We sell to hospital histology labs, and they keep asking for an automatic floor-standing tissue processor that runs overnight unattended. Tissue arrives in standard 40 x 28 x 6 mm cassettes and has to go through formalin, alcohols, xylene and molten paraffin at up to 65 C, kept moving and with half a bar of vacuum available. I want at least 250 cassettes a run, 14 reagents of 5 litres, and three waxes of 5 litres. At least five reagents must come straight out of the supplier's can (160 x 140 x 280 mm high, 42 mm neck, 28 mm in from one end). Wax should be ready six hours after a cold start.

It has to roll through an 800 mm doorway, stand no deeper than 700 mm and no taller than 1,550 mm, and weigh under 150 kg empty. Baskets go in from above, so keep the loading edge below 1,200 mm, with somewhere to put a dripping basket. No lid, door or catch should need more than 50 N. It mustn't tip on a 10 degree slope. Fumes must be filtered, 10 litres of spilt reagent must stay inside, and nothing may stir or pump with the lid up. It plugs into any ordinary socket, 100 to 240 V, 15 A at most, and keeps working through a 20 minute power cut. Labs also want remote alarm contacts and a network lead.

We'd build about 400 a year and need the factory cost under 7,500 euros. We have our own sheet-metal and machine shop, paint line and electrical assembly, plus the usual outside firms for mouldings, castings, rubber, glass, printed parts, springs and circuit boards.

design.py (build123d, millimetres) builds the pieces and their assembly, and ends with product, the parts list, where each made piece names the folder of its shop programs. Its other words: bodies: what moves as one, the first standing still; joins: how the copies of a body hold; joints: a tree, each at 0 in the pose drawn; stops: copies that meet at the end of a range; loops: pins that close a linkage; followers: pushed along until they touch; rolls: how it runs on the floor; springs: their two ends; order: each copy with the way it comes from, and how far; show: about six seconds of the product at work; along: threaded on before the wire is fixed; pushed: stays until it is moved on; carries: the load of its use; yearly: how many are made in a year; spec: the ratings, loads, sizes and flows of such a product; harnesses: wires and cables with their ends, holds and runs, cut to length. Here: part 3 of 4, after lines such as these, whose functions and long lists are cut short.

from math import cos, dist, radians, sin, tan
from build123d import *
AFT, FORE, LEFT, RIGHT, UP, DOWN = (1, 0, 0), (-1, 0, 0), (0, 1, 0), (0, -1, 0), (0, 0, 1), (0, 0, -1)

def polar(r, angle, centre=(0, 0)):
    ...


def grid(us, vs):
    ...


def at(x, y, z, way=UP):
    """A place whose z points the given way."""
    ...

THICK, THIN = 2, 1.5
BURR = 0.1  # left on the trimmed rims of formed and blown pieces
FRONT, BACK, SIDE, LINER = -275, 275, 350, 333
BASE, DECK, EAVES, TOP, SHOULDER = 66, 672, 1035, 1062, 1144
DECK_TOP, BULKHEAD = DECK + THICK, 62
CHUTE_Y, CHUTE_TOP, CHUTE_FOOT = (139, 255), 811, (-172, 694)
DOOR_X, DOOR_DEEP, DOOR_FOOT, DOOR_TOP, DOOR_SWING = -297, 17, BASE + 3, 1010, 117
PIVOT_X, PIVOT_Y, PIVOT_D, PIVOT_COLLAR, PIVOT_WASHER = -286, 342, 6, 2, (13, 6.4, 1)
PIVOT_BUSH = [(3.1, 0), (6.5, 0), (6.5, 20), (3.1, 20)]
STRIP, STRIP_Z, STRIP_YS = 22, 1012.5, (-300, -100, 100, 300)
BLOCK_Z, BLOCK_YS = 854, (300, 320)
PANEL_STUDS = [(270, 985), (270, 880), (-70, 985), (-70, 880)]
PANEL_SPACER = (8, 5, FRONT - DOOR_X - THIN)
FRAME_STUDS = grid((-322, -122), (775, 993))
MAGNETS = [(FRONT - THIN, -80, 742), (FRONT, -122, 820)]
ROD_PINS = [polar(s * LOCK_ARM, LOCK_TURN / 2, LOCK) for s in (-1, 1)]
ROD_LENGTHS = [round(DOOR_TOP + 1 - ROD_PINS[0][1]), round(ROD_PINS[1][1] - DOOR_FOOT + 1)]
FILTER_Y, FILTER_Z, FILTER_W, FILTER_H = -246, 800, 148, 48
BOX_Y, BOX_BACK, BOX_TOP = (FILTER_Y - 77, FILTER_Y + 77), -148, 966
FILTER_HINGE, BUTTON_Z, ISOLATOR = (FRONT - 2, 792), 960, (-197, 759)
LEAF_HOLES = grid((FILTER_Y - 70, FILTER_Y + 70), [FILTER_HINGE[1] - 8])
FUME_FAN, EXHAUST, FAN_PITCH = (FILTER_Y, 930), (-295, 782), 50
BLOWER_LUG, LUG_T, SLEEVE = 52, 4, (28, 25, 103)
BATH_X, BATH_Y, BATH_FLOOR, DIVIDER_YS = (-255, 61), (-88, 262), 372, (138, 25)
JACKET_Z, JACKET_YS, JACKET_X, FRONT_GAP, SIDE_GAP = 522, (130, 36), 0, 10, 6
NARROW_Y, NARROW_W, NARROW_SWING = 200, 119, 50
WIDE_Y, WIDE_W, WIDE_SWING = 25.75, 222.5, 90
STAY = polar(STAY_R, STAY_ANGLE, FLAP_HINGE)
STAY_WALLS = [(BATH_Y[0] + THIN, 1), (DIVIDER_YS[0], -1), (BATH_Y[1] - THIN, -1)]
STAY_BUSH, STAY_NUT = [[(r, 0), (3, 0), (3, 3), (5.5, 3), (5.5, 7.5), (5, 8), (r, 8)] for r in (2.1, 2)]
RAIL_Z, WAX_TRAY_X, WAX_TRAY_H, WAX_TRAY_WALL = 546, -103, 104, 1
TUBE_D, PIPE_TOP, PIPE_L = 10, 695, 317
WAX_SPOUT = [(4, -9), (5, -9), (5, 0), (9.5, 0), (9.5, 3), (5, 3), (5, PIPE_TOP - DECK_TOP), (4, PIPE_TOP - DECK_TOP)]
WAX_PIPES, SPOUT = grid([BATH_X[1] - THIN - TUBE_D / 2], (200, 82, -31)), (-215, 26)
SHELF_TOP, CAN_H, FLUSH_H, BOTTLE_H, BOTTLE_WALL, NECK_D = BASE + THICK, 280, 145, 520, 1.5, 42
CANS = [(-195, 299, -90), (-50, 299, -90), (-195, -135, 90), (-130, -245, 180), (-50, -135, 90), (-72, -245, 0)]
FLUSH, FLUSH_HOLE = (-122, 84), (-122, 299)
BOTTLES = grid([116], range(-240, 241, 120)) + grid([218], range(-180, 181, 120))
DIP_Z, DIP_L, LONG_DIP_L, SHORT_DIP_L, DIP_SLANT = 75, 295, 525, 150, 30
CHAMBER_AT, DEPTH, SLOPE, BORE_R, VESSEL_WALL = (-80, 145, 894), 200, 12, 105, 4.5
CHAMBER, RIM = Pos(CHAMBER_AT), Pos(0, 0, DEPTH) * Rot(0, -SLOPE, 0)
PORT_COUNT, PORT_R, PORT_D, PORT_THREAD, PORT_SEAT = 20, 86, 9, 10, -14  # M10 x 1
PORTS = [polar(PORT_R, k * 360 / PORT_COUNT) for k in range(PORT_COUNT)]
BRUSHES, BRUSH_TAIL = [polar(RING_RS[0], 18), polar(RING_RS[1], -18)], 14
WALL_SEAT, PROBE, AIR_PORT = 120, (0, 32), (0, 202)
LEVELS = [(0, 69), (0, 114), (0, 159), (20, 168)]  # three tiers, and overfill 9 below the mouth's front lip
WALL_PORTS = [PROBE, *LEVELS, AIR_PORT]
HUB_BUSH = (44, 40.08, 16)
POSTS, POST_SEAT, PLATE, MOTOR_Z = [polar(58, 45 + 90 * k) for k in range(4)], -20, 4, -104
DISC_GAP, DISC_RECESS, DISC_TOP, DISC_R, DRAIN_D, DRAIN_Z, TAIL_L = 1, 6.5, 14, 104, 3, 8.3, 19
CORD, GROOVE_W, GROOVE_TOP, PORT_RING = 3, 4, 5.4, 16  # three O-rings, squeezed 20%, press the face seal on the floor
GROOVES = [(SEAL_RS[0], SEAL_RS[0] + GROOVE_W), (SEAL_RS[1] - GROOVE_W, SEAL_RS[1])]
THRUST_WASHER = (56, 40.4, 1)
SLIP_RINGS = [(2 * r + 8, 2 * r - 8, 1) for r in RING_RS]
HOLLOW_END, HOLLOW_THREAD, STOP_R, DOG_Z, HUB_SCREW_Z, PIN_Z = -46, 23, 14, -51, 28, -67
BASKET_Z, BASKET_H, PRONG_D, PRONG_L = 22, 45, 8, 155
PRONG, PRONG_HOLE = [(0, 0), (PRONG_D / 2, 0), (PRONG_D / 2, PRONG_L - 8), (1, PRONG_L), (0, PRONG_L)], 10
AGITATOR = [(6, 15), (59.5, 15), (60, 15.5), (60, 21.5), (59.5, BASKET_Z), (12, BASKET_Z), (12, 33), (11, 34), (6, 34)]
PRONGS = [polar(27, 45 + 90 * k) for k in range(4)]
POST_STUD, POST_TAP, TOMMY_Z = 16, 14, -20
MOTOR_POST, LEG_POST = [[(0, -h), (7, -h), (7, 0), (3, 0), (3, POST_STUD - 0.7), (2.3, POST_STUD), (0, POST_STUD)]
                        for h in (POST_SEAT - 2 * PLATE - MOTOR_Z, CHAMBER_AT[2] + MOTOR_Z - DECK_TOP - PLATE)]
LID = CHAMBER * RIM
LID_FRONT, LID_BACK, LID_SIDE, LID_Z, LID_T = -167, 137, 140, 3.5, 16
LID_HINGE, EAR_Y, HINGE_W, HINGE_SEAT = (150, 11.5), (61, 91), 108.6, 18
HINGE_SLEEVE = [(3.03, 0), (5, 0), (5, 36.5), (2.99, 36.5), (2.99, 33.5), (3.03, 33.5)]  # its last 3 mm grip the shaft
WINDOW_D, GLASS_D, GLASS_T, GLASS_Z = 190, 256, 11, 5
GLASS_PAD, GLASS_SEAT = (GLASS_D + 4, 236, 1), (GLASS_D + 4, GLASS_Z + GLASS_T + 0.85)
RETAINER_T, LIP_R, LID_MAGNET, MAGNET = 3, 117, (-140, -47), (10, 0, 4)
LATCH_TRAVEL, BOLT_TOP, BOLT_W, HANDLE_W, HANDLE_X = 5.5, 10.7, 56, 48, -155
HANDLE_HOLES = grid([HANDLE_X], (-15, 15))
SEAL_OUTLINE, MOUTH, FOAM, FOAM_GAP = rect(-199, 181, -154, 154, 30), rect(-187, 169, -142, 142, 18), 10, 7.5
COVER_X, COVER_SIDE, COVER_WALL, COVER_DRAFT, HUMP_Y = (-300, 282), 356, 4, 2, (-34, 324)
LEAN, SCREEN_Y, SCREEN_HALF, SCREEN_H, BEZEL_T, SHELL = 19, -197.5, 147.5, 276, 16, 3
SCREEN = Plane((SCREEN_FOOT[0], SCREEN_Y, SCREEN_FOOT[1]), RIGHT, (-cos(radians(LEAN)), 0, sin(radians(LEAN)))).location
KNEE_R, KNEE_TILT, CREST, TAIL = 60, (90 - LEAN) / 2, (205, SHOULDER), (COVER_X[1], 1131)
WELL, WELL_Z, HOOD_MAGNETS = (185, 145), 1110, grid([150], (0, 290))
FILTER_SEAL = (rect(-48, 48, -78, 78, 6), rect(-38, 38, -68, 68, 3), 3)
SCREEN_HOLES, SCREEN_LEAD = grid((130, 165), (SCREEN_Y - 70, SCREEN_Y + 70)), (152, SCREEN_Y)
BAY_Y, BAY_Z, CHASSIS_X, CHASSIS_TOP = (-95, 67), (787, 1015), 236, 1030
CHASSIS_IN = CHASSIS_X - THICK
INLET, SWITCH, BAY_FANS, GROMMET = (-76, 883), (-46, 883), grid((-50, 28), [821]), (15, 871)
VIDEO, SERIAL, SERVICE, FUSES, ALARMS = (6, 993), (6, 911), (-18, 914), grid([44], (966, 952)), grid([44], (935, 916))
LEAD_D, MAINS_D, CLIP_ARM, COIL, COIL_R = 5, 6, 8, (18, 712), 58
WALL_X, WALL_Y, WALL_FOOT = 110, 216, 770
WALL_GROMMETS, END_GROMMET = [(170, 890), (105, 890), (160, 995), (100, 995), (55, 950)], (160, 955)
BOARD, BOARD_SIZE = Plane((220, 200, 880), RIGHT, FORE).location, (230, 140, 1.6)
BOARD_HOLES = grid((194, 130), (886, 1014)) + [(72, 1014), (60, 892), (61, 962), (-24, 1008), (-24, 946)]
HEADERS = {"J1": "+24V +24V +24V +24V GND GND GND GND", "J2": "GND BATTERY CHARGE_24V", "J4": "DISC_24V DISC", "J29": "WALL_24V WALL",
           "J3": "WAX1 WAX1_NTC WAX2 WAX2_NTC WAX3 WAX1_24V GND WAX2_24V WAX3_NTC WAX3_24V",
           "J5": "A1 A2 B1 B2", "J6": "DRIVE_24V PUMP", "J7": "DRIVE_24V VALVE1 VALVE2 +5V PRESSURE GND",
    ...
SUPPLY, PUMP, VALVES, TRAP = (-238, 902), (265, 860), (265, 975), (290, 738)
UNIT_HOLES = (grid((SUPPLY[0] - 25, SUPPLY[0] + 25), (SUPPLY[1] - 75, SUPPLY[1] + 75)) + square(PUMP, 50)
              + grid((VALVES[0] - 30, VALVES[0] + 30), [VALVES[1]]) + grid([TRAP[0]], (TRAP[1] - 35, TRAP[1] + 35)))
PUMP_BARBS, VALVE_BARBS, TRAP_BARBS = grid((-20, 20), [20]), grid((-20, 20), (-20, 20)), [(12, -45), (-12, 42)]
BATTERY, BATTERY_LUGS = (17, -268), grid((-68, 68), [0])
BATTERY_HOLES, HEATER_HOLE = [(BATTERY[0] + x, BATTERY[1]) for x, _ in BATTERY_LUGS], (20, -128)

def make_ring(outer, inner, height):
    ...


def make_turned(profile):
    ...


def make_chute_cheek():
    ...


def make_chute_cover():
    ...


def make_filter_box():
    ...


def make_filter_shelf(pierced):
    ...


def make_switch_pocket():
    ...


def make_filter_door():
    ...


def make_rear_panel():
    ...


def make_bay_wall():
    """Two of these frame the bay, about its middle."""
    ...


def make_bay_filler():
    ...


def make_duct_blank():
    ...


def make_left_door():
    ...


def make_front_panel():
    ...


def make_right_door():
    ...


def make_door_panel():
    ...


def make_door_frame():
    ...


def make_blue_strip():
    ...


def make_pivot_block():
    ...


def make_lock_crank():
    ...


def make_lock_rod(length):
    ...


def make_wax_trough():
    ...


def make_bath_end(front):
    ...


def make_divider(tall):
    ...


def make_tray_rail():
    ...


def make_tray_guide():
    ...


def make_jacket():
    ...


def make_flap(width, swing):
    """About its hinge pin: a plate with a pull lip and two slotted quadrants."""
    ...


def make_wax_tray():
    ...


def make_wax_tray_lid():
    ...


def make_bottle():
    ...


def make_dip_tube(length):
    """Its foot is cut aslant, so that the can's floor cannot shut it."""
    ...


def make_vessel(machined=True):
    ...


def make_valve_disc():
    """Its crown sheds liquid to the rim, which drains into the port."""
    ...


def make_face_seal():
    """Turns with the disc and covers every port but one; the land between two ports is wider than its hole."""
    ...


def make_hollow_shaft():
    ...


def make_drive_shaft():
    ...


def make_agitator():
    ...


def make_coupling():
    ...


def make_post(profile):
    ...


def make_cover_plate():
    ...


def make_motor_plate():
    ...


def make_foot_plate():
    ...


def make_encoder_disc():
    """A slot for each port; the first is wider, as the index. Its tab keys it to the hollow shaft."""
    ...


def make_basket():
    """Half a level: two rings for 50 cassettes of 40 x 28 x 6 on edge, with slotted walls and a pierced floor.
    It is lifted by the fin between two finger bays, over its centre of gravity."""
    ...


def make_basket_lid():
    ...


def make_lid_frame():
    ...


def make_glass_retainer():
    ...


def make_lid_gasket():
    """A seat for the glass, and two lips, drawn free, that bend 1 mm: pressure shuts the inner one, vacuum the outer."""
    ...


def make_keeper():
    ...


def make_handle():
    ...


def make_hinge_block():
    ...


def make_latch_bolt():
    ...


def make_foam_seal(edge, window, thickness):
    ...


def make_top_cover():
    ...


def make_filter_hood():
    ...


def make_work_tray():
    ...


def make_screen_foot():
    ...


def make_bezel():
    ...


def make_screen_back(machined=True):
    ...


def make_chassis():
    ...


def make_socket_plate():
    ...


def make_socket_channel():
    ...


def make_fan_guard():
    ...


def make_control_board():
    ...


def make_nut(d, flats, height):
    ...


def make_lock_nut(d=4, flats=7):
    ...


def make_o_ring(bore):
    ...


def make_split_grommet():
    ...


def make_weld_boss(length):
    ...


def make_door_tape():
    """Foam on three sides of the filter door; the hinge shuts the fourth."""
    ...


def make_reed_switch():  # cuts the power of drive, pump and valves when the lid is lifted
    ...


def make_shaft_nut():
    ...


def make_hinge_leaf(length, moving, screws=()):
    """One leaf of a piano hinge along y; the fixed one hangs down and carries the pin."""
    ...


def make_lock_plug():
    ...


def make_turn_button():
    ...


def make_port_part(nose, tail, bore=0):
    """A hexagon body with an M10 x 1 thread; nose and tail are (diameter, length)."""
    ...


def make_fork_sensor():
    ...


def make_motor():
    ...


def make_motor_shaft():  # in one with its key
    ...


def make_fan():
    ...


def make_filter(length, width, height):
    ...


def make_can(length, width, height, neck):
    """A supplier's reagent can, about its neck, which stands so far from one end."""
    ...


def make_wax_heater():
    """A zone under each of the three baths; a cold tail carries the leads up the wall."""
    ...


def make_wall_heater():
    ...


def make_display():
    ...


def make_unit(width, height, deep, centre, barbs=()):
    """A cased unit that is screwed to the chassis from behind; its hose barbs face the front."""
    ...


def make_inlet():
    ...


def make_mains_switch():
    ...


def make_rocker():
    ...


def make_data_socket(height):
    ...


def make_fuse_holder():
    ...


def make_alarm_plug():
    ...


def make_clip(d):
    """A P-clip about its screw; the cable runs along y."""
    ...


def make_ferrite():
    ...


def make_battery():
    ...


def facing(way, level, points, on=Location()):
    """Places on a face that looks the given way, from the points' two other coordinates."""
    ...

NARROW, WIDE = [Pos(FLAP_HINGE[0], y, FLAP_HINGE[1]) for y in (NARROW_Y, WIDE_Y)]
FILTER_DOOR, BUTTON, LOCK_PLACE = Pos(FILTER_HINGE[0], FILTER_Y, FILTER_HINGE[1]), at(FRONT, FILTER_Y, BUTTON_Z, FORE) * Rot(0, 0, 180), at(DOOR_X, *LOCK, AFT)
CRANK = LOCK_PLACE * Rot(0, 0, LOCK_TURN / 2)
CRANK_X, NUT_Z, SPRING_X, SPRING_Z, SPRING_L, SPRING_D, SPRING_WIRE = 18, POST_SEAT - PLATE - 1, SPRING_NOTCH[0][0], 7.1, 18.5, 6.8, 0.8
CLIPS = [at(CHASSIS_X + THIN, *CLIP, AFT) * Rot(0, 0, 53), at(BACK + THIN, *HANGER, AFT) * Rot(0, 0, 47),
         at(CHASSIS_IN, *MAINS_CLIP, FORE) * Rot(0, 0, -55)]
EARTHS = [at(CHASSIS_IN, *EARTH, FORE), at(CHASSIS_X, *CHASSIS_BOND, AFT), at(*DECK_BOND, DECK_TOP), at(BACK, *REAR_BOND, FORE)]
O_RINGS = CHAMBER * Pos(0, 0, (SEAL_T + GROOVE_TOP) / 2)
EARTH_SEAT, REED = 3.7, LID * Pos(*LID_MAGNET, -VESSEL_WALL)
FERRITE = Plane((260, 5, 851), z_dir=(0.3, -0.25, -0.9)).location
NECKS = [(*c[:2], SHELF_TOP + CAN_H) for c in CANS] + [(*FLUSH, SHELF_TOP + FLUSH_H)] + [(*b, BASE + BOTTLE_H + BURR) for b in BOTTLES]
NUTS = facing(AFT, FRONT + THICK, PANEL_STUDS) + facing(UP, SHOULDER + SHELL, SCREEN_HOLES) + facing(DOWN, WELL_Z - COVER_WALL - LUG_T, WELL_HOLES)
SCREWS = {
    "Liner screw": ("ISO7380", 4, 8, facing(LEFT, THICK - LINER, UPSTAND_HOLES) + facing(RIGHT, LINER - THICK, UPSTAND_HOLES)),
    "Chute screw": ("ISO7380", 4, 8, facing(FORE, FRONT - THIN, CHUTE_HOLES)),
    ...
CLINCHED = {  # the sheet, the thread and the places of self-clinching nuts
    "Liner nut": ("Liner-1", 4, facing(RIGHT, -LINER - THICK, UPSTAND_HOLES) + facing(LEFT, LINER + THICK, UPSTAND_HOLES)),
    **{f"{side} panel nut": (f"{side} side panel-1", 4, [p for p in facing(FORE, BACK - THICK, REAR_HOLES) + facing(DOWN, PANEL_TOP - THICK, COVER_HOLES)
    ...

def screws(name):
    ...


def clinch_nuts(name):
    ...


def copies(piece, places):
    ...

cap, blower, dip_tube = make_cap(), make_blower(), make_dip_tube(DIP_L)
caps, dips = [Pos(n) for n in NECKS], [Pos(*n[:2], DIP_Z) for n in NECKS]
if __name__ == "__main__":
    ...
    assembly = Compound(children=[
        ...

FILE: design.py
        *copies(make_chute_cheek(), [Pos(0, y, 0) for y in (CHUTE_Y[0] - THIN, CHUTE_Y[1])]),  # Chute cheek
        Location() * make_chute_cover(),  # Chute cover-1
        Location() * make_filter_box(),  # Filter box-1
        Pos(0, 0, BOX_TOP) * make_filter_shelf(False),  # Filter box top-1
        Pos(0, 0, FILTER_Z) * make_filter_shelf(True),  # Filter shelf-1
        Location() * make_switch_pocket(),  # Isolator pocket-1
        at(BOX_BACK - THICK, *ISOLATOR, FORE) * make_ring(*SLEEVE),  # Isolator sleeve-1
        at(FRONT + 20.5, *ISOLATOR, FORE) * make_turned([(0, -18), (10, -18), (10, -6), (10.6, -1.55), (10, -1.55), (10, 0), (14, 0), (13, 4), (0, 7)]),  # Battery switch-1
        FILTER_DOOR * make_hinge_leaf(160, False, LEAF_HOLES),  # Filter hinge fixed-1
        FILTER_DOOR * make_hinge_leaf(160, True),  # Filter hinge moving-1
        FILTER_DOOR * make_filter_door(),  # Filter door-1
        FILTER_DOOR * make_door_tape(),  # Door tape-1
        BUTTON * make_turned([(0, -5), (2, -5), (2, 0), (6, 0), (6, 2.35), (3, 2.35), (3, 7.05), (5, 7.05), (5, 8.5), (0, 8.5)]),  # Button stud-1
        BUTTON * make_turn_button(),  # Turn button-1
        Pos(BOX_BACK - 63, FILTER_Y, FILTER_Z) * make_filter(120, FILTER_W, FILTER_H),  # Permanganate filter-1
        Pos(BOX_BACK - 63, FILTER_Y, FILTER_Z + FILTER_H) * make_filter(120, FILTER_W, FILTER_H),  # Charcoal filter-1
        at(BOX_BACK - THICK, *EXHAUST, FORE) * make_nut(PORT_THREAD, 16, 5),  # Barb nut-1
        at(BOX_BACK, *FUME_FAN, AFT) * Rot(0, 0, 90) * blower,  # Fume fan-1
        Location() * make_rear_panel(),  # Rear panel-1
        *copies(make_bay_wall(), [Pos(0, sum(BAY_Y) / 2, sum(BAY_Z) / 2) * Rot(a, 0, 0) for a in (0, 180)]),  # Bay wall
        Location() * make_bay_filler(),  # Bay filler-1
        Location() * make_duct_blank(),  # Duct blank-1
        Location() * make_left_door(),  # Left door-1
        Location() * make_right_door(),  # Right door-1
        Location() * make_door_panel(),  # Door panel-1
        Location() * make_door_frame(),  # Door frame-1
        *copies(make_ring(3, 0, 8), facing(AFT, DOOR_X, FRAME_STUDS)),  # Door stud
        *copies(make_lock_nut(3, 5.5), facing(AFT, DOOR_X + 2 * THIN, FRAME_STUDS)),  # Door nut
        *copies(make_turned(PIVOT_BUSH), [Pos(PIVOT_X, s * PIVOT_Y, z) for s, top in ((1, BLOCK_Z - 0.5), (-1, DOOR_TOP)) for z in (DOOR_FOOT, top - 20)]),  # Pivot bush
        LOCK_PLACE * make_turned([(6.05, -2), (11.5, -2), (11.5, 0), (9.5, 0), (9.5, 17.8), (6.05, 17.8)]),  # Lock body-1
        LOCK_PLACE * Pos(0, 0, THIN) * make_nut(19, 22, 3),  # Lock nut-1
        CRANK * make_lock_plug(),  # Lock plug-1
        CRANK * Pos(0, 0, CRANK_X) * make_lock_crank(),  # Lock crank-1
        Pos(PIVOT_X, *ROD_PINS[0]) * make_lock_rod(ROD_LENGTHS[0]),  # Upper rod-1
        at(PIVOT_X, *ROD_PINS[1], DOWN) * make_lock_rod(ROD_LENGTHS[1]),  # Lower rod-1
        *copies(make_turned([(0, -6), (2, -6), (2, 0), (5, 0), (5, 19), (0, 19)]), [at(*m, FORE) for m in MAGNETS]),  # Door magnet
        Pos(0, 0, STRIP_Z) * make_blue_strip(),  # Blue strip-1
        Pos(0, 0, BLOCK_Z) * make_pivot_block(),  # Pivot block-1
        *copies(make_ring(PIVOT_D, 0, 40), [Pos(PIVOT_X, PIVOT_Y, BLOCK_Z - 20), Pos(PIVOT_X, -PIVOT_Y, STRIP_Z - 18)]),  # Pivot dowel
        Location() * make_front_panel(),  # Front panel-1
        *copies(make_ring(4, 0, 30), facing(AFT, DOOR_X, PANEL_STUDS)),  # Panel stud
        *copies(make_ring(*PANEL_SPACER), facing(FORE, FRONT, PANEL_STUDS)),  # Panel spacer
        *copies(make_lock_nut(), NUTS),  # Nut
        Location() * make_wax_trough(),  # Wax trough-1
        Pos(BATH_X[0], 0, 0) * make_bath_end(True),  # Bath front-1
        Pos(BATH_X[1] - THIN, 0, 0) * make_bath_end(False),  # Bath back-1
        Pos(0, DIVIDER_YS[0], 0) * make_divider(True),  # Tall divider-1
        Pos(0, DIVIDER_YS[1], 0) * make_divider(False),  # Low divider-1
        *copies(make_tray_rail(), [at(0, y, RAIL_Z - THIN / 2, (0, 0, s)) for y, s in STAY_WALLS[:2]]),  # Tray rail
        *copies(make_tray_guide(), [Pos(WAX_TRAY_X, y, DECK - 4) * Rot(0, 0, 90 - 90 * s) for y, s in STAY_WALLS[:2]]),  # Tray guide
        *copies(make_ring(TUBE_D, TUBE_D - 2, PIPE_L), facing(DOWN, PIPE_TOP, WAX_PIPES)),  # Wax pipe
        Pos(*SPOUT, DECK_TOP) * make_turned(WAX_SPOUT),  # Wax spout-1
        Location() * make_wax_heater(),  # Wax heater-1
        Location() * make_jacket(),  # Jacket-1
        *copies(make_weld_boss(FRONT_GAP), facing(FORE, BATH_X[0], grid(JACKET_YS, [JACKET_Z]))),  # Front boss
        *copies(make_weld_boss(SIDE_GAP), [at(JACKET_X, y, JACKET_Z, way) for y, way in zip(BATH_Y, (RIGHT, LEFT))]),  # Side boss
        NARROW * make_flap(NARROW_W, NARROW_SWING),  # Narrow flap-1
        NARROW * make_hinge_leaf(108, False),  # Narrow hinge fixed-1
        NARROW * make_hinge_leaf(108, True),  # Narrow hinge moving-1
        WIDE * make_flap(WIDE_W, WIDE_SWING),  # Wide flap-1
        WIDE * make_hinge_leaf(216, False),  # Wide hinge fixed-1
        WIDE * make_hinge_leaf(216, True),  # Wide hinge moving-1
        *copies(make_turned(STAY_BUSH), [at(STAY[0], y, STAY[1], (0, s, 0)) for y, s in STAY_WALLS]),  # Stay bush
        *copies(make_turned(STAY_NUT), [at(STAY[0], y - s * THIN, STAY[1], (0, -s, 0)) for y, s in STAY_WALLS]),  # Stay nut
        at(WAX_TRAY_X, WIDE_Y, RAIL_Z + WAX_TRAY_H, DOWN) * make_wax_tray(),  # Wax tray-1
        Pos(WAX_TRAY_X, WIDE_Y, RAIL_Z + WAX_TRAY_H) * make_wax_tray_lid(),  # Wax tray lid-1
        *copies(make_can(160, 140, CAN_H, 28), [Pos(x, y, SHELF_TOP) * Rot(0, 0, a) for x, y, a in CANS]),  # Reagent can
        Pos(*FLUSH, SHELF_TOP) * make_can(290, 160, FLUSH_H, 130),  # Flush can-1
        *copies(make_bottle(), facing(UP, BASE, BOTTLES)),  # Bottle
        *copies(cap, caps[0:2]),  # Green cap
        *copies(cap, caps[2:4]),  # Blue cap
        *copies(cap, caps[4:6]),  # Red cap
        *copies(cap, caps[6:]),  # White cap
        *copies(dip_tube, dips[0:2]),  # Green dip tube
        *copies(dip_tube, dips[2:4]),  # Blue dip tube
        *copies(dip_tube, dips[4:6]),  # Red dip tube
        dips[6] * make_dip_tube(SHORT_DIP_L),  # Short dip tube-1
        *copies(make_dip_tube(LONG_DIP_L), dips[7:]),  # Long dip tube
        CHAMBER * make_vessel(),  # Vessel-1
        CHAMBER * make_wall_heater(),  # Wall heater-1
        CHAMBER * Pos(0, 0, POST_SEAT + 2) * make_ring(*HUB_BUSH),  # Hub bush-1
        CHAMBER * make_valve_disc(),  # Valve disc-1
        CHAMBER * make_hollow_shaft(),  # Hollow shaft-1
        CHAMBER * make_face_seal(),  # Face seal-1
        O_RINGS * make_o_ring(2 * GROOVES[0][0] + 1),  # Inner O-ring-1
        O_RINGS * make_o_ring(2 * GROOVES[1][0] + 1),  # Rim O-ring-1
        O_RINGS * Pos(PORTS[0]) * make_o_ring(PORT_RING - 2 * CORD),  # Port O-ring-1
        CHAMBER * Pos(0, 0, 3) * make_ring(140, 60, DISC_RECESS - 3),  # Disc heater-1
        CHAMBER * Pos(0, 0, 2) * make_ring(*SLIP_RINGS[0]),  # Inner slip ring-1
        CHAMBER * Pos(0, 0, 2) * make_ring(*SLIP_RINGS[1]),  # Outer slip ring-1
        *copies(make_port_part((5, 22), (8, BRUSH_TAIL)), facing(DOWN, POST_SEAT, BRUSHES, CHAMBER)),  # Brush
        *copies(make_ring(*THRUST_WASHER), [CHAMBER * Pos(0, 0, z) for z in (0, NUT_Z)]),  # Thrust washer
        *copies(make_ring(16, 12.03, 12), [CHAMBER * Pos(0, 0, z) for z in (-5, HOLLOW_END)]),  # Shaft bush
        CHAMBER * Pos(0, 0, 7) * make_ring(22, 11.96, 7),  # Shaft seal-1
        CHAMBER * Pos(-STOP_R, 0, HOLLOW_END - 10) * make_ring(6, 0, 20),  # Stop pin-1
        *copies(make_shaft_nut(), [CHAMBER * at(0, 0, z, DOWN) for z in (NUT_Z, NUT_Z - 9 - THIN)]),  # Shaft nut
        CHAMBER * at(0, 0, NUT_Z - 9, DOWN) * make_encoder_disc(),  # Encoder disc-1
        CHAMBER * Pos(0, 0, POST_SEAT - PLATE) * make_cover_plate(),  # Cover plate-1
        CHAMBER * Pos(0, 0, POST_SEAT - PLATE) * make_fork_sensor(),  # Fork sensor-1
        CHAMBER * make_drive_shaft(),  # Drive shaft-1
        CHAMBER * make_agitator(),  # Agitator-1
        *copies(make_turned(PRONG), facing(UP, AGITATOR[0][1], PRONGS, CHAMBER)),  # Prong
        CHAMBER * at(0, -12, PIN_Z, LEFT) * make_ring(4, 0, 24),  # Cross pin-1
        CHAMBER * at(-6, 0, DOG_Z, AFT) * make_ring(5, 0, 24),  # Dog pin-1
        CHAMBER * make_coupling(),  # Coupling-1
        *copies(make_post(MOTOR_POST), facing(UP, POST_SEAT - PLATE, POSTS, CHAMBER)),  # Upper post
        *copies(make_post(LEG_POST), facing(UP, MOTOR_Z, POSTS, CHAMBER)),  # Leg post
        Pos(*CHAMBER_AT[:2], DECK_TOP) * make_foot_plate(),  # Foot plate-1
        CHAMBER * Pos(0, 0, MOTOR_Z) * make_motor_plate(),  # Motor plate-1
        CHAMBER * Pos(0, 0, MOTOR_Z) * make_motor(),  # Motor-1

        CHAMBER * Pos(0, 0, MOTOR_Z) * make_motor_shaft(),  # Motor shaft-1
        *copies(make_port_part((9, 8), (TUBE_D, TAIL_L), 6.5), facing(DOWN, PORT_SEAT, PORTS, CHAMBER)),  # Hose barb
        *copies(make_port_part((9, 8), (6.6, TAIL_L), 5), [CHAMBER * at(WALL_SEAT, *AIR_PORT, AFT), at(BOX_BACK, *EXHAUST, AFT)]),  # Air barb
        *copies(make_port_part((8, 15), (10, TAIL_L)), facing(AFT, WALL_SEAT, LEVELS, CHAMBER)),  # Level sensor
        CHAMBER * at(WALL_SEAT, *PROBE, AFT) * make_port_part((5, 15), (8, TAIL_L)),  # Thermistor-1
        *copies(make_basket(), [CHAMBER * Pos(0, 0, BASKET_Z + k * BASKET_H) * Rot(0, 0, a) for k in range(3) for a in (0, 180)]),  # Basket
        CHAMBER * Pos(0, 0, BASKET_Z + 3 * BASKET_H) * make_basket_lid(),  # Basket lid-1
        LID * make_lid_frame(),  # Lid frame-1
        LID * Pos(0, 0, GLASS_Z) * make_ring(GLASS_D, 0, GLASS_T),  # Lid glass-1
        LID * Pos(0, 0, GLASS_Z + GLASS_T) * make_ring(*GLASS_PAD),  # Glass pad-1
        LID * make_lid_gasket(),  # Lid gasket-1
        LID * make_glass_retainer(),  # Retainer-1
        LID * Pos(*LID_MAGNET, LID_Z) * make_ring(*MAGNET),  # Lid magnet-1
        REED * make_reed_switch(),  # Lid switch-1
        LID * make_latch_bolt(),  # Latch bolt-1
        LID * make_handle(),  # Handle-1
        LID * at(SPRING_X, 0, SPRING_Z, AFT) * make_ring(SPRING_D, SPRING_D - 2 * SPRING_WIRE, SPRING_L),  # Latch spring-1
        *copies(make_ring(4, 3, -6), facing(DOWN, BOLT_TOP, HANDLE_HOLES, LID)),  # Handle insert
        LID * make_keeper(),  # Keeper-1
        LID * make_hinge_block(),  # Hinge block-1
        *copies(make_turned(HINGE_SLEEVE), [LID * at(LID_HINGE[0], s * EAR_Y[1], LID_HINGE[1], (0, -s, 0)) for s in (-1, 1)]),  # Torque hinge sleeve
        *copies(make_ring(6, 0, 52), [LID * at(LID_HINGE[0], s * EAR_Y[1], LID_HINGE[1], (0, -s, 0)) for s in (-1, 1)]),  # Torque hinge shaft
        LID * make_foam_seal(SEAL_OUTLINE, MOUTH, FOAM),  # Mouth seal-1
        Location() * make_top_cover(),  # Top cover-1
        Location() * make_filter_hood(),  # Filter hood-1
        *copies(make_ring(*MAGNET), facing(DOWN, SHOULDER, HOOD_MAGNETS)),  # Hood magnet
        Pos(*WELL, WELL_Z) * make_foam_seal(*FILTER_SEAL),  # Filter seal-1
        Pos(*WELL, WELL_Z + FILTER_SEAL[2]) * make_filter(94, 154, 20),  # Downdraft filter-1
        at(*WELL, WELL_Z - COVER_WALL, DOWN) * Rot(0, 0, 180) * blower,  # Downdraft fan-1
        Pos(0, 0, BURR) * make_work_tray(),  # Work tray-1
        Location() * make_screen_foot(),  # Screen foot-1
        SCREEN * make_bezel(),  # Bezel-1
        SCREEN * make_screen_back(),  # Screen back-1
        SCREEN * make_display(),  # Display-1
        Location() * make_chassis(),  # Chassis-1
        Location() * make_socket_plate(),  # Socket plate-1
        Location() * make_socket_channel(),  # Socket channel-1
        *copies(make_fan_guard(), facing(AFT, CHASSIS_X, BAY_FANS)),  # Fan guard
        *copies(make_fan(), facing(FORE, CHASSIS_IN, BAY_FANS)),  # Bay fan
        at(CHASSIS_X, *INLET, AFT) * make_inlet(),  # Mains inlet-1
        at(CHASSIS_X, *SWITCH, AFT) * make_mains_switch(),  # Mains switch-1
        at(CHASSIS_X, *SWITCH, AFT) * Rot(0, 0, 180) * make_rocker(),  # Rocker-1
        *copies(make_ring(4, 0, 12), [place * Pos(0, 0, -t) for place, t in zip(EARTHS, (THICK, THICK, THICK, THIN))]),  # Earth stud
        *copies(make_ring(8, 4.3, 0.5), EARTHS),  # Toothed washer
        *copies(make_nut(4, 7, 3.2), [place * Pos(0, 0, z) for place in EARTHS for z in (0.5, EARTH_SEAT + 1.6)]),  # Earth nut
        Pos(CHASSIS_IN, *SUPPLY) * make_unit(115, 240, 41, SUPPLY),  # Power supply-1
        Pos(CHASSIS_IN, *PUMP) * make_unit(75, 120, 70, PUMP, PUMP_BARBS),  # Air pump-1
        Pos(CHASSIS_IN, *VALVES) * make_unit(90, 70, 45, VALVES, VALVE_BARBS),  # Air valves-1
        Pos(CHASSIS_IN, *TRAP) * make_unit(50, 110, 50, TRAP, TRAP_BARBS),  # Air trap-1
        *copies(make_ring(4.2, 3, 16), facing(FORE, CHASSIS_X, BOARD_HOLES)),  # Board standoff
        BOARD * make_control_board(),  # Control board-1
        at(BOARD.position.X, *VIDEO, AFT) * make_data_socket(7),  # Video socket-1
        at(BOARD.position.X, *SERIAL, AFT) * make_data_socket(7),  # Serial socket-1
        at(BOARD.position.X, *SERVICE, AFT) * make_data_socket(17),  # Service socket-1
        *copies(make_fuse_holder(), facing(AFT, BOARD.position.X, FUSES)),  # Fuse holder
        *copies(make_alarm_plug(), facing(AFT, BOARD.position.X, ALARMS)),  # Alarm plug
        at(CHASSIS_X, *GROMMET, AFT) * make_split_grommet(),  # Grommet-1
        *copies(make_clip(LEAD_D), CLIPS[:2]),  # Cable clip
        CLIPS[2] * make_clip(MAINS_D),  # Mains clip-1
        FERRITE * make_ferrite(),  # Ferrite-1
        Pos(*BATTERY, DECK_TOP) * make_battery(),  # Battery-1
        *clinch_nuts("Liner nut"),  # Liner nut
        *clinch_nuts("Right panel nut"),  # Right panel nut
        *clinch_nuts("Left panel nut"),  # Left panel nut
        *clinch_nuts("Deck nut"),  # Deck nut
        *clinch_nuts("Leaf nut"),  # Leaf nut
        *clinch_nuts("Fan nut"),  # Fan nut
        *clinch_nuts("Rear nut"),  # Rear nut
        *clinch_nuts("Chassis nut"),  # Chassis nut
        *clinch_nuts("Wall nut"),  # Wall nut
        *clinch_nuts("Roof nut"),  # Roof nut
        *screws("Liner screw"),  # Liner screw
        *screws("Chute screw"),  # Chute screw
        *screws("Leaf screw"),  # Leaf screw
        *screws("Clip screw"),  # Clip screw
        *screws("Strip screw"),  # Strip screw
        *screws("Rear screw"),  # Rear screw
        *screws("Duct screw"),  # Duct screw
        *screws("Lock screw"),  # Lock screw
        *screws("Fume fan screw"),  # Fume fan screw
        *screws("Bath screw"),  # Bath screw
        *screws("Stay screw"),  # Stay screw
        *screws("Jacket screw"),  # Jacket screw
        *screws("Leg screw"),  # Leg screw
        *screws("Motor screw"),  # Motor screw
        *screws("Fork screw"),  # Fork screw
        *screws("Set screw"),  # Set screw
        *screws("Agitator screw"),  # Agitator screw
        *screws("Chamber screw"),  # Chamber screw
        *screws("Roof screw"),  # Roof screw
        *screws("Well screw"),  # Well screw
        *screws("Retainer screw"),  # Retainer screw
        *screws("Handle screw"),  # Handle screw
        *screws("Rim screw"),  # Rim screw
        *screws("Cover screw"),  # Cover screw
        *screws("Screen screw"),  # Screen screw
        *screws("Bezel screw"),  # Bezel screw
        *screws("Foot screw"),  # Foot screw
        *screws("Fan screw"),  # Fan screw
        *screws("Deck screw"),  # Deck screw
        *screws("Unit screw"),  # Unit screw
        *screws("Bay screw"),  # Bay screw
        *screws("Board screw"),  # Board screw
    ])


def some(name, first, last=0):
    """Copies 1 to first, or first to last."""
    return [f"{name}-{k}" for k in (range(first, last + 1) if last else range(1, first + 1))]


def every(name):
    return some(name, len(SCREWS[name][3]))


def point(place, x=0, y=0, z=0):
    return [round(v, 3) for v in (place * Pos(x, y, z)).position]


def join(how, piece, *others):
    return [[other, piece, how] for other in others]


def put(way, travel, *names):
    return {"put": list(names), "from": list(way), "travel": travel}


def steer(name, *path):
    return {"put": [name], "path": path}


def group(name, first, *steps):
    return {"group": name, "steps": [{"put": [first]}, *steps]}


def pressed(name):
    """The steps that press a sheet's clinch nuts in."""
    return [put(Plane(place).z_dir, 6, f"{name}-{k}") for k, place in enumerate(CLINCHED[name][2], 1)]


def earthed(k):
    """The steps that fit an earth stud with its washer and nuts."""
    # The outer nut is taken off again for the ring terminals
    out = Plane(EARTHS[k - 1]).z_dir
    return [put(-out, 15, f"Earth stud-{k}"), *[put(out, 15, name) for name in (f"Toothed washer-{k}", *some("Earth nut", 2 * k - 1, 2 * k))]]


def joint(name, kind, on, place, axis, span=None, **words):
    return {"name": name, "type": kind, "on": on, "moves": name, "at": list(place), "axis": list(axis), **({"range": span} if span else {}), **words}


def made(material, finish, *names, folder=None):
    return {n: {"folder": folder or n.lower().replace(" ", "_"), "material": material, "finish": finish} for n in names}


def bought(what, material, finish, grams, *names, **words):
    return {n: {"bought": what, "material": material, "finish": finish, "grams": grams, **words} for n in names}


def thread(male, d, pitch, z0, z1, centre=(0, 0)):
    return {"male": male, "d": d, "pitch": pitch, "from": [*centre, z0], "to": [*centre, z1]}


def unit_threads(centre):
    return [{"male": False, "d": 4, "pitch": 0.7, "from": [0, y - centre[0], z - centre[1]], "to": [-6, y - centre[0], z - centre[1]]}
            for y, z in UNIT_HOLES if dist((y, z), centre) < 80]


def act(name, moved, start, end, grip, place, by, curve):
    return {"act": name, "joint": moved, "from": start, "to": end, "grip": grip, "at": list(place), "hold": "Plinth-1", "by": by, "curve": curve, "source": "worked"}


WHITE, GREY, BLUE, STEEL, BLACK = "#dddcd6 paint", "#a4a7ad paint", "#4a5578 paint", "stainless steel", "black plastic"
LID_UP, LID_AFT = [(*polar(1, a)[:1], 0, polar(1, a)[1]) for a in (90 + SLOPE, SLOPE)]
SCREEN_OUT, KNEE_OUT = [(*polar(1, a)[:1], 0, polar(1, a)[1]) for a in (180 - LEAN, 90 + KNEE_TILT)]
LID_DOWN, SCREEN_IN, KNEE_IN = [tuple(-Vector(v)) for v in (LID_UP, SCREEN_OUT, KNEE_OUT)]
PORTED = {"threads": [thread(True, PORT_THREAD, 1, 0, -8)]}
CAPS = [f"{colour} cap-{k}" for colour in ("Green", "Blue", "Red") for k in (1, 2)] + some("White cap", 10)
DIPS = [c.replace("cap", "dip tube") for c in CAPS[:6]] + ["Short dip tube-1"] + some("Long dip tube", 9)
HOLDERS = some("Reagent can", 6) + ["Flush can-1"] + some("Bottle", 9)



def end(copy, place, out, by="lead", **words):
    return {"on": copy, "by": by, "at": place, "out": out, **words}


def header(ref):
    return {"board": "Control board-1", "ref": ref, "out": FORE, "keyed": "by a label on the wires", "fitted_in_place": ref == "J3"}


def held(copy, place, along):
    return {"by": copy, "at": point(place), "along": point(Rot(*place.orientation), *along)}


def tied(post, z):
    return {"tie": post, "at": point(CHAMBER, *polar(68, -45), z), "along": UP}


def through(grommet, angle):
    """The way out through one of the splash wall's grommets, toward one side of its bore."""
    return [(WALL_X + d, *polar(9, angle, WALL_GROMMETS[grommet - 1])) for d in (15, -12)]


def past_end(angle):
    x, z = polar(9, angle, END_GROMMET)
    return [(x, WALL_Y + d, z) for d in (-12, 8)]


def loom(name, ref, after, size, amps, unit, *via, **holds):
    """One wire for each pin of a header, to a unit."""
    # Every wire is given the current of the busiest
    wires = [[net, f"board.{k}", f"unit.{k}", f"{size} {COLOURS.get(net[-3:], SIGNALS[k % 6])}", amps] for k, net in enumerate(HEADERS[ref].split(), 1)]
    return {"name": name, "after": after, "ends": {"board": header(ref), "unit": unit}, "holds": holds,
            "runs": [{"via": ["board", *via, "unit"], "cover": "ties"}], "wires": wires}


def hose(name, after, a, b, *via, bore=6):
    # Each end is pushed 15 mm over its barb or tube and held by an ear clamp; neither is drawn
    return {"name": name, "after": after, "ends": {"a": end(*a, "fitting"), "b": end(*b, "fitting")}, "runs": [["a", *via, "b"]],
            "cables": [{"kind": f"black FKM hose, bore {bore}", "d": bore + 4, "from": "a", "to": "b"}]}


def heated(line, ref, *via):
    """Gives a hose its heating, which is fed at end b."""
    # The lead enters the hose's cuff, not the pipe
    line["ends"]["board"] = {**header(ref), "after": "Deck screw-2"}
    line["runs"].append(["board", *via, "b"])
    line["cables"][0]["kind"] += ", self-regulating heating 24 V 8 W"
    line["cables"].append({"kind": "2x0.25 silicone cable", "d": 3.5, "from": "board", "to": "b", "amps": 0.4})
    return line


def reagent_hose(port, tap, length):
    """From a port of the valve to a dip tube or wax pipe; it is blown clear after each transfer.
    The hoses of the cans have slack, so that a can is drawn out of the cabinet before its tube is lifted."""
    copy, (x, y, z) = TAPS[tap]
    way = [(*FLUSH_HOLE, level) for level in (720, 600, 400)] + [(FLUSH[0], 190, 330)] if (x, y) == FLUSH else [(x, y, 700), (x, y, 655)] * (z < DECK)
    line = hose(f"Reagent hose {port + 1}", "@Bottle-9", (f"Hose barb-{port + 1}", point(CHAMBER, *PORTS[port], PORT_SEAT - TAIL_L), DOWN),
                (copy, (x, y, z), UP), length, point(CHAMBER, *polar(PORT_R + 25, port * 360 / PORT_COUNT), -85 - 12 * (port % 4)),
                *[(WALL_X, y, 745)] * (x > 200), *way, bore=9)
    k = tap - len(DIPS)
    if k < 0:
        return line
    return heated(line, f"J{23 + k}", HEATING_LEADS[k], *through(2, -60 * k), *[(60, 0, 850), (x + 30, -10, 800)] * ((x, y) == SPOUT))


def bond(name, out, stud, way, *via):
    """An earth lead from the chassis to a panel."""
    ends = {key: end(f"Earth stud-{k}", point(EARTHS[k - 1], z=EARTH_SEAT), leaves, "ring M4", row=list(Plane(EARTHS[k - 1]).z_dir))
            for key, k, leaves in (("a", 2, out), ("b", stud, way))}
    return {"name": name, "after": "Deck screw-2", "ends": ends, "runs": [["a", *via, "b"]], "wires": [["PE", "a.1", "b.1", "1.5 mm2 green-yellow"]]}


COLOURS, SIGNALS = {"24V": "red", "+5V": "orange", "GND": "black"}, ("white", "yellow", "blue", "violet", "grey", "brown")
TAPS = ([(tube, (*neck[:2], DIP_Z + length)) for tube, neck, length in zip(DIPS, NECKS, [DIP_L] * 6 + [SHORT_DIP_L] + [LONG_DIP_L] * 9)]
        + [(pipe, (*p, PIPE_TOP)) for pipe, p in zip(some("Wax pipe", 3) + ["Wax spout-1"], WAX_PIPES + [SPOUT])])
HOSE_LENGTHS = {13: 510, 17: 230, 14: 510, 10: 405, 15: 490, 16: 250, 11: 450, 1: 705, 6: 885, 0: 625,
                2: 835, 19: 225, 3: 890, 5: 915, 4: 835, 7: 565, 8: 430, 18: 235, 12: 610, 9: 370}  # by tap, in the order of the ports
HEATING_LEADS = (380, 350, 395, 655)
PUMP_PORTS = [("Air pump-1", (CHASSIS_IN - 82, PUMP[0] + y, PUMP[1] + z), FORE) for y, z in PUMP_BARBS]
VALVE_PORTS = [("Air valves-1", (CHASSIS_IN - 57, VALVES[0] + y, VALVES[1] + z), FORE) for y, z in VALVE_BARBS]
TRAP_PORTS = [("Air trap-1", (CHASSIS_IN - 62, TRAP[0] + y, TRAP[1] + z), FORE) for y, z in TRAP_BARBS]
SENSORS = dict(zip(["Thermistor-1", *some("Level sensor", 4)], WALL_PORTS))
SENSOR_PINS = [f"s{s}.{k}" for s in range(5) for k in range(1, 4 if s else 3)]
CLIPPED = [held(clip, place * Pos(-CLIP_ARM, 0, d / 2 + 1.05), LEFT)
           for clip, place, d in zip((*some("Cable clip", 2), "Mains clip-1"), CLIPS, (LEAD_D, LEAD_D, MAINS_D))]
HARNESSES = [
    {"name": "Mains", "after": "Board screw-1", "holds": {"clip": CLIPPED[2]},
     "ends": {"inlet": end("Mains inlet-1", (CHASSIS_X - 27, INLET[0] + 4, INLET[1]), FORE, "spade 6.3", row=UP, pitch=13),
              "earth": end("Mains inlet-1", (CHASSIS_X - 27, INLET[0] - 4, INLET[1]), FORE, "spade 6.3"),
              "in": end("Mains switch-1", (CHASSIS_X - 30, SWITCH[0], SWITCH[1] - 13), FORE, "spade 6.3", row=LEFT, pitch=10),
              "out": end("Mains switch-1", (CHASSIS_X - 30, SWITCH[0], SWITCH[1] + 13), FORE, "spade 6.3", row=LEFT, pitch=10),
              "supply": end("Power supply-1", (CHASSIS_IN - 41, -205, 1000), FORE, "fork", row=LEFT, pitch=9.5),
              "case": end("Power supply-1", (CHASSIS_IN - 41, -190, 1000), FORE, "fork"),
              "stud": end("Earth stud-1", point(EARTHS[0], z=EARTH_SEAT), DOWN, "ring M4", row=FORE),
              "bond": end("Earth stud-1", point(EARTHS[0], z=EARTH_SEAT), UP, "ring M4", row=FORE)},
     "runs": [["inlet", 60, "in"], ["out", 135, "clip", 145, "supply"], ["earth", 100, "stud"], ["bond", 155, "case"]],
     "wires": [["L", "inlet.1", "in.1", "1.5 mm2 brown", 9.5], ["N", "inlet.2", "in.2", "1.5 mm2 blue", 9.5],
               ["L1", "out.1", "supply.1", "1.5 mm2 brown", 9.5], ["N1", "out.2", "supply.2", "1.5 mm2 blue", 9.5],
               ["PE", "earth.1", "stud.1", "1.5 mm2 green-yellow"], ["PE", "bond.1", "case.1", "1.5 mm2 green-yellow"]]},
    bond("Deck bond", RIGHT, 3, AFT, 90), bond("Rear bond", UP, 4, UP, 165, (252, -235, 800)),
    loom("Supply", "J1", "Board screw-1", "AWG14", 8.8, end("Power supply-1", (CHASSIS_IN - 41, -255, 1000), FORE, "fork", row=LEFT, pitch=9.5), 415, (135, -60, 930)),
    *[loom(f"Bay fan {k}", ref, "Board screw-1", "AWG26", 0.1, end(f"Bay fan-{k}", (CHASSIS_IN - 22, y - 22, z + 30), UP), length, (175, 45, 880))
      for k, ref, length, (y, z) in zip((1, 2), ("J12", "J11"), (215, 135), BAY_FANS)],
    loom("Pump", "J6", "Deck screw-2", "AWG22", 0.9, end("Air pump-1", (175, PUMP[0] - 30, PUMP[1] + 60), UP), 125, *past_end(-30)),
    loom("Valves", "J7", "Deck screw-2", "AWG24", 0.3, end("Air valves-1", (CHASSIS_IN - 45, VALVES[0] - 35, VALVES[1]), FORE), 135, *past_end(110)),
    loom("Trap heater", "J28", "Deck screw-2", "AWG24", 0.4, end("Air trap-1", (195, TRAP[0] - 25, TRAP[1] + 20), RIGHT), 320, *past_end(220), (150, 226, 820)),
    *[hose(f"Pump hose {k + 1}", "Board screw-1", PUMP_PORTS[k], VALVE_PORTS[2 * k], 145) for k in (0, 1)],
    heated(hose("Chamber air hose", "Deck screw-2", TRAP_PORTS[0], ("Air barb-1", point(CHAMBER, WALL_SEAT + TAIL_L, *AIR_PORT), AFT), 610,
                (105, 315, 760), (100, 320, 1000), (115, 230, 1090)), "J27", 270, *through(3, 0), (88, 185, 1060)),
    hose("Trap hose", "Deck screw-2", TRAP_PORTS[1], VALVE_PORTS[1], 340, (90, 268, 840), (85, 250, 940)),
    hose("Exhaust hose", "Deck screw-2", VALVE_PORTS[3], ("Air barb-2", (BOX_BACK + TAIL_L, *EXHAUST), AFT), 995,
         (60, 285, 950), (65, 240, 840), (95, 150, 820), (90, -150, 820), (0, -290, 795)),
    loom("Motor", "J5", "Deck screw-2", "AWG22", 1.5, end("Motor-1", point(CHAMBER, 28.5, 0, MOTOR_Z - 100), AFT), 335, *through(1, 180), (-10, 95, 800), "tie", 125,
         tie=tied("Leg post-4", -130)),
    loom("Fork sensor", "J9", "Deck screw-2", "AWG26", 0.1, end("Fork sensor-1", point(CHAMBER, 0, -49, POST_SEAT - PLATE - 16), DOWN), 330, *through(2, 60),
         (-15, 95, 790), "tie", 85, tie=tied("Upper post-4", -75)),
    loom("Lid switch", "SW1", "Deck screw-2", "AWG26", 0.01, end("Lid switch-1", point(REED, 0, -7, -3.5), RIGHT), 450, *through(5, 0), (20, 10, 1030), "tape", 140,
         tape={"by": "tape", "on": "Vessel-1", "at": point(LID, -50, -135, -VESSEL_WALL - 1.5), "along": LID_AFT}),
    loom("Wax heater", "J3", "Deck screw-2", "AWG18 silicone", 5.5, end("Wax heater-1", (HEATER_HOLE[0], BATH_Y[0] - THIN, 505), (0, -0.3, 1), row=AFT), 675,
         *through(5, 110), (*HEATER_HOLE, 720), (*HEATER_HOLE, 640), (HEATER_HOLE[0], BATH_Y[0] - 4, 550)),
    loom("Wall heater", "J29", "Deck screw-2", "AWG20 silicone", 2.5, end("Wall heater-1", point(CHAMBER, *polar(120, 25), 15), (*polar(1, 25), 0)), 205, *through(1, 60)),
    loom("Fume fan", "J13", "Deck screw-2", "AWG24", 0.5, end("Fume fan-1", (BOX_BACK + 25, *polar(47, -30, FUME_FAN)), LEFT), 495, *through(5, 230)),
    loom("Downdraft fan", "J14", "Deck screw-2", "AWG24", 0.5, end("Downdraft fan-1", (*polar(47, 140, WELL), WELL_Z - 28), (*polar(1, 140), 0)), 300,
         *through(3, 90), (85, 175, 1045)),
    loom("Display", "J10", "Deck screw-2", "AWG24", 0.9, end("Display-1", point(SCREEN, 0, 110, -18), point(Rot(*SCREEN.orientation), 0, -1), "DF11 2x8"), 615,
         *through(4, 90), (75, 50, 1040), (140, -100, 1070), (*SCREEN_LEAD, SHOULDER - 20), (*SCREEN_LEAD, SHOULDER + 20)),
    {"name": "Disc heater", "after": "Deck screw-2", "holds": {"fork": {"at": (50, 150, 835), "along": FORE}},
     "ends": {"board": header("J4"), **{f"b{k}": end(f"Brush-{k}", point(CHAMBER, *p, POST_SEAT - BRUSH_TAIL), DOWN) for k, p in enumerate(BRUSHES, 1)}},
     "runs": [{"via": ["board", 190, *through(1, -60), "fork"], "cover": "ties"}, ["fork", 100, "b1"], ["fork", 90, "b2"]],
     "wires": [["DISC_24V", "board.1", "b1.1", "AWG16 silicone red", 8.3], ["DISC", "board.2", "b2.1", "AWG16 silicone blue", 8.3]]},
    {"name": "Sensors", "after": "Deck screw-2", "holds": {"fork": {"at": (WALL_X - 5, *polar(7, 220, WALL_GROMMETS[2])), "along": FORE}},
     "ends": {"board": header("J8"), **{f"s{k}": end(copy, point(CHAMBER, WALL_SEAT + TAIL_L, *p), AFT) for k, (copy, p) in enumerate(SENSORS.items())}},
     "runs": [{"via": ["board", 110, "fork"], "cover": "ties"}, *[["fork", length, f"s{k}"] for k, length in enumerate((95, 65, 70, 85, 100))]],
     "wires": [[net, f"board.{k}", pin, "AWG26 " + COLOURS.get(net, "white"), 0.02] for k, (net, pin) in enumerate(zip(HEADERS["J8"].split(), SENSOR_PINS), 1)]},
    {"name": "Battery", "after": "Deck screw-2", "holds": {"fork": {"at": (25, -180, 835), "along": RIGHT}},
     "ends": {"board": header("J2"), "cell": end("Battery-1", (BATTERY[0], BATTERY[1] + 45, DECK_TOP + 101), UP, "spade 6.3", row=AFT, pitch=15),
              "switch": end("Battery switch-1", (FRONT + 38.5, *ISOLATOR), AFT, row=UP)},
     "runs": [{"via": ["board", 425, *through(2, 120), (60, 0, 880), "fork"], "cover": "ties"}, ["fork", 75, "cell"], ["fork", 295, (BOX_BACK + 30, *ISOLATOR), "switch"]],
     "wires": [["GND", "board.1", "cell.1", "AWG16 black", 6.7], ["BATTERY", "board.2", "switch.1", "AWG16 red", 6.7], ["BAT", "switch.2", "cell.2", "AWG16 red", 6.7],
               ["CHARGE_24V", "board.3", "cell.3", "AWG16 orange", 5]]},
    # The ferrite hangs on this lead, and does not hold it
    {"name": "Network", "after": "Board screw-1", "cables": [{"kind": "yellow Cat6 patch cable", "d": LEAD_D, "from": "board", "to": "wall"}],
     "ends": {"board": header("J15"), "wall": {"by": "open", "at": (BACK + 21, *polar(COIL_R, 135, COIL)), "out": (0, 1, 1)}},
     "holds": {name: {**hold, "after": "Ferrite-1"} for name, hold in zip(("ferrite", "clip", "hanger"), [held("Ferrite-1", FERRITE, UP), *CLIPPED])},
     "runs": [["board", 250, (150, 5, 910), (CHASSIS_X - 15, *GROMMET), (CHASSIS_X + 8, *GROMMET), (248, 36, 850), (244, 54, 861), "clip", 71, (246, 24, 887), (253, 10, 878), "ferrite"],
              {"via": ["ferrite", 380, (BACK + 6, -14, 792), *[(BACK + 5, *polar(COIL_R, a, COIL)) for a in range(165, 391, 15)], "hanger", 815,
                       *[(BACK + 9 + a / 70, *polar(COIL_R, a, COIL)) for a in range(75, 826, 15)], "wall"], "dressed": True}]},
    *[reagent_hose(port, *pair) for port, pair in enumerate(HOSE_LENGTHS.items())],
]

product = {
    "name": "Floor-standing tissue processor",
    "yearly": 400,
    "pieces": {
        **made("stainless steel 304", STEEL, "Plinth", "Spill tray", "Bearer", "Upstand", "Spill lip", "Kerb", "Wheel cheek", "Shelf", "Wax trough", "Bath front",
               "Bath back", "Tall divider", "Low divider", "Tray rail", "Tray guide", "Wax pipe", "Wax spout", "Narrow flap", "Wide flap", "Stay bush", "Stay nut",
               "Panel spacer", "Upper rod", "Lower rod", "Encoder disc", "Cover plate", "Motor plate", "Foot plate", "Coupling", "Latch spring", "Fan guard"),
        **made("stainless steel 17-4PH", STEEL, "Pivot pin"),
        **made("mild steel S235", WHITE, "Deck rib", "Cover rest", "Isolator sleeve"),
        **made("steel DC01", WHITE, "Liner", "Deck", "Right side panel", "Left side panel", "Chute", "Chute cheek", "Chute cover", "Filter box",
               "Filter box top", "Filter shelf", "Isolator pocket", "Filter door", "Rear panel", "Bay wall", "Bay filler", "Duct blank", "Door panel",
               "Front panel", "Jacket", "Filter hood", "Socket plate", "Socket channel", "Splash wall"),
        **made("steel DC01", GREY, "Left door", "Right door", "Door frame"),
        **made("mild steel S235", GREY, "Pivot bush"),
        **made("galvanised steel DX51D", "zinc steel", "Chassis", "Roof", "Lock crank"),
        **made("stainless steel 316", STEEL, "Valve disc", "Hollow shaft", "Drive shaft", "Agitator", "Prong", "Basket lid"),
        **made("aluminium 6061-T6", BLUE, "Blue strip"),
        **made("aluminium 6061-T6", WHITE, "Lid frame", "Hinge block"),
        **made("aluminium 6061-T6", "aluminium", "Pivot block", "Keeper", "Retainer"),
        **{name: {"folder": name.lower().replace(" ", "_"), "material": "stainless steel 303", "finish": STEEL,
                  "threads": [thread(True, 6, 1, POST_STUD, 2), thread(False, 6, 1, shape[0][1], shape[0][1] + POST_TAP)]}
           for name, shape in (("Upper post", MOTOR_POST), ("Leg post", LEG_POST))},
        "Vessel": {"folder": "vessel", "material": "PPS-GF40", "finish": "#4a4a4c plastic", "threads": [thread(False, 6, 1, POST_SEAT, POST_SEAT + POST_TAP, p) for p in POSTS]},
        **made("ABS V0", "#e2e1dc paint", "Top cover", "Screen foot"),  # two-pack polyurethane, against xylene
        **made("ABS V0", "#e2e1dc plastic", "Bezel", "Screen back"),
        **made("PP", "#e2e1dc plastic", "Work tray"),
        **made("PA12", BLUE, "Handle"),
        **made("acetal (POM)", "white plastic", "Basket", "Pivot washer", "Latch bolt"),
        **made("PTFE", "white plastic", "Thrust washer", "Face seal"),
        **made("HDPE", "#efeee6 plastic", "Bottle", "Wax tray", "Wax tray lid"),
        **{k: v for name, colour in (("Green", "#1f8a3c"), ("Blue", "#1f55d0"), ("Red", "#d0281e"), ("White", "#efeee6"))
           for k, v in made("PVDF", colour + " plastic", name + " cap", folder="cap").items()},
        **{k: v for name, colour in (("Green", "#1f8a3c"), ("Blue", "#1f55d0"), ("Red", "#d0281e"))
           for k, v in made("PVDF", colour + " plastic", name + " dip tube", folder="dip_tube").items()},
        **made("PVDF", "#efeee6 plastic", "Short dip tube", "Long dip tube"),
        **made("rubber FKM", "black rubber", "Lid gasket", "Glass pad"),
        **made("foam", "black rubber", "Mouth seal", "Filter seal"),  # closed-cell FKM sponge
        **made("brass C260", "brass", "Inner slip ring", "Outer slip ring"),
        **made("borosilicate glass 3.3", "clear", "Lid glass"),  # cut and ground, then toughened
        **made("FR4", "green plastic", "Control board"),
        **{name: {"bought": f"{kind} {'M' * (kind != 'TAPPING')}{d}x{length}", "finish": "blackened steel" if name == "Fan screw" else STEEL}
           for name, (kind, d, length, _) in SCREWS.items()},
        **{name: {"bought": size} for name, size in {
            "Axle": "ISO2338 10x40", "Handle insert": "INSERT M3x6", "Door stud": "STUD M3x8", "Panel stud": "STUD M4x30", "Earth stud": "STUD M4x12",
            "Castor stud": "STUD M4x12", "Door nut": "ISO10511 M3", "Barb nut": "ISO4035 M10x1", "Nut": "ISO10511 M4", "Castor nut": "ISO10511 M4",
            "Earth nut": "ISO4032 M4", "Board standoff": "STANDOFF M3x16", "Lid magnet": "MAGNET 10x4", "Hood magnet": "MAGNET 10x4"}.items()},
        **{name: {"bought": f"CLINCH M{d}"} for name, (_, d, _) in CLINCHED.items()},
        "Cross pin": {"bought": "ISO2338 4x24", "material": "stainless steel 316", "finish": STEEL},
        "Agitator screw": {"bought": "ISO4026 M5x6", "material": "stainless steel 316", "finish": STEEL},
        **bought("ORING 191x3", "rubber FKM", "black rubber", 8, "Rim O-ring"),  # all three 60 Shore A
        **bought("ORING 147x3", "rubber FKM", "black rubber", 6, "Inner O-ring"),
        **bought("ORING 10x3", "rubber FKM", "black rubber", 0.6, "Port O-ring"),
        **bought("hardened dowel pin 6 m6 x 40, steel, ISO 8734", "hardened steel, 60 HRC", "ground steel", 9, "Pivot dowel"),
        **bought("hardened dowel pin 6 m6 x 20, steel, ISO 8734", "hardened steel, 60 HRC", "ground steel", 4.5, "Stop pin"),
        **bought("hardened dowel pin 5 m6 x 24, steel, ISO 8734", "hardened steel, 60 HRC", "ground steel", 3.7, "Dog pin"),
        **{k: v for name, length in (("Front boss", FRONT_GAP), ("Side boss", SIDE_GAP)) for k, v in bought(
            f"tapped weld stud ISO 13918 IT, M3, 5 x {length}", "stainless steel 304", STEEL, length / 10, name, threads=[thread(False, 3, 0.5, length, length - 5.2)]).items()},
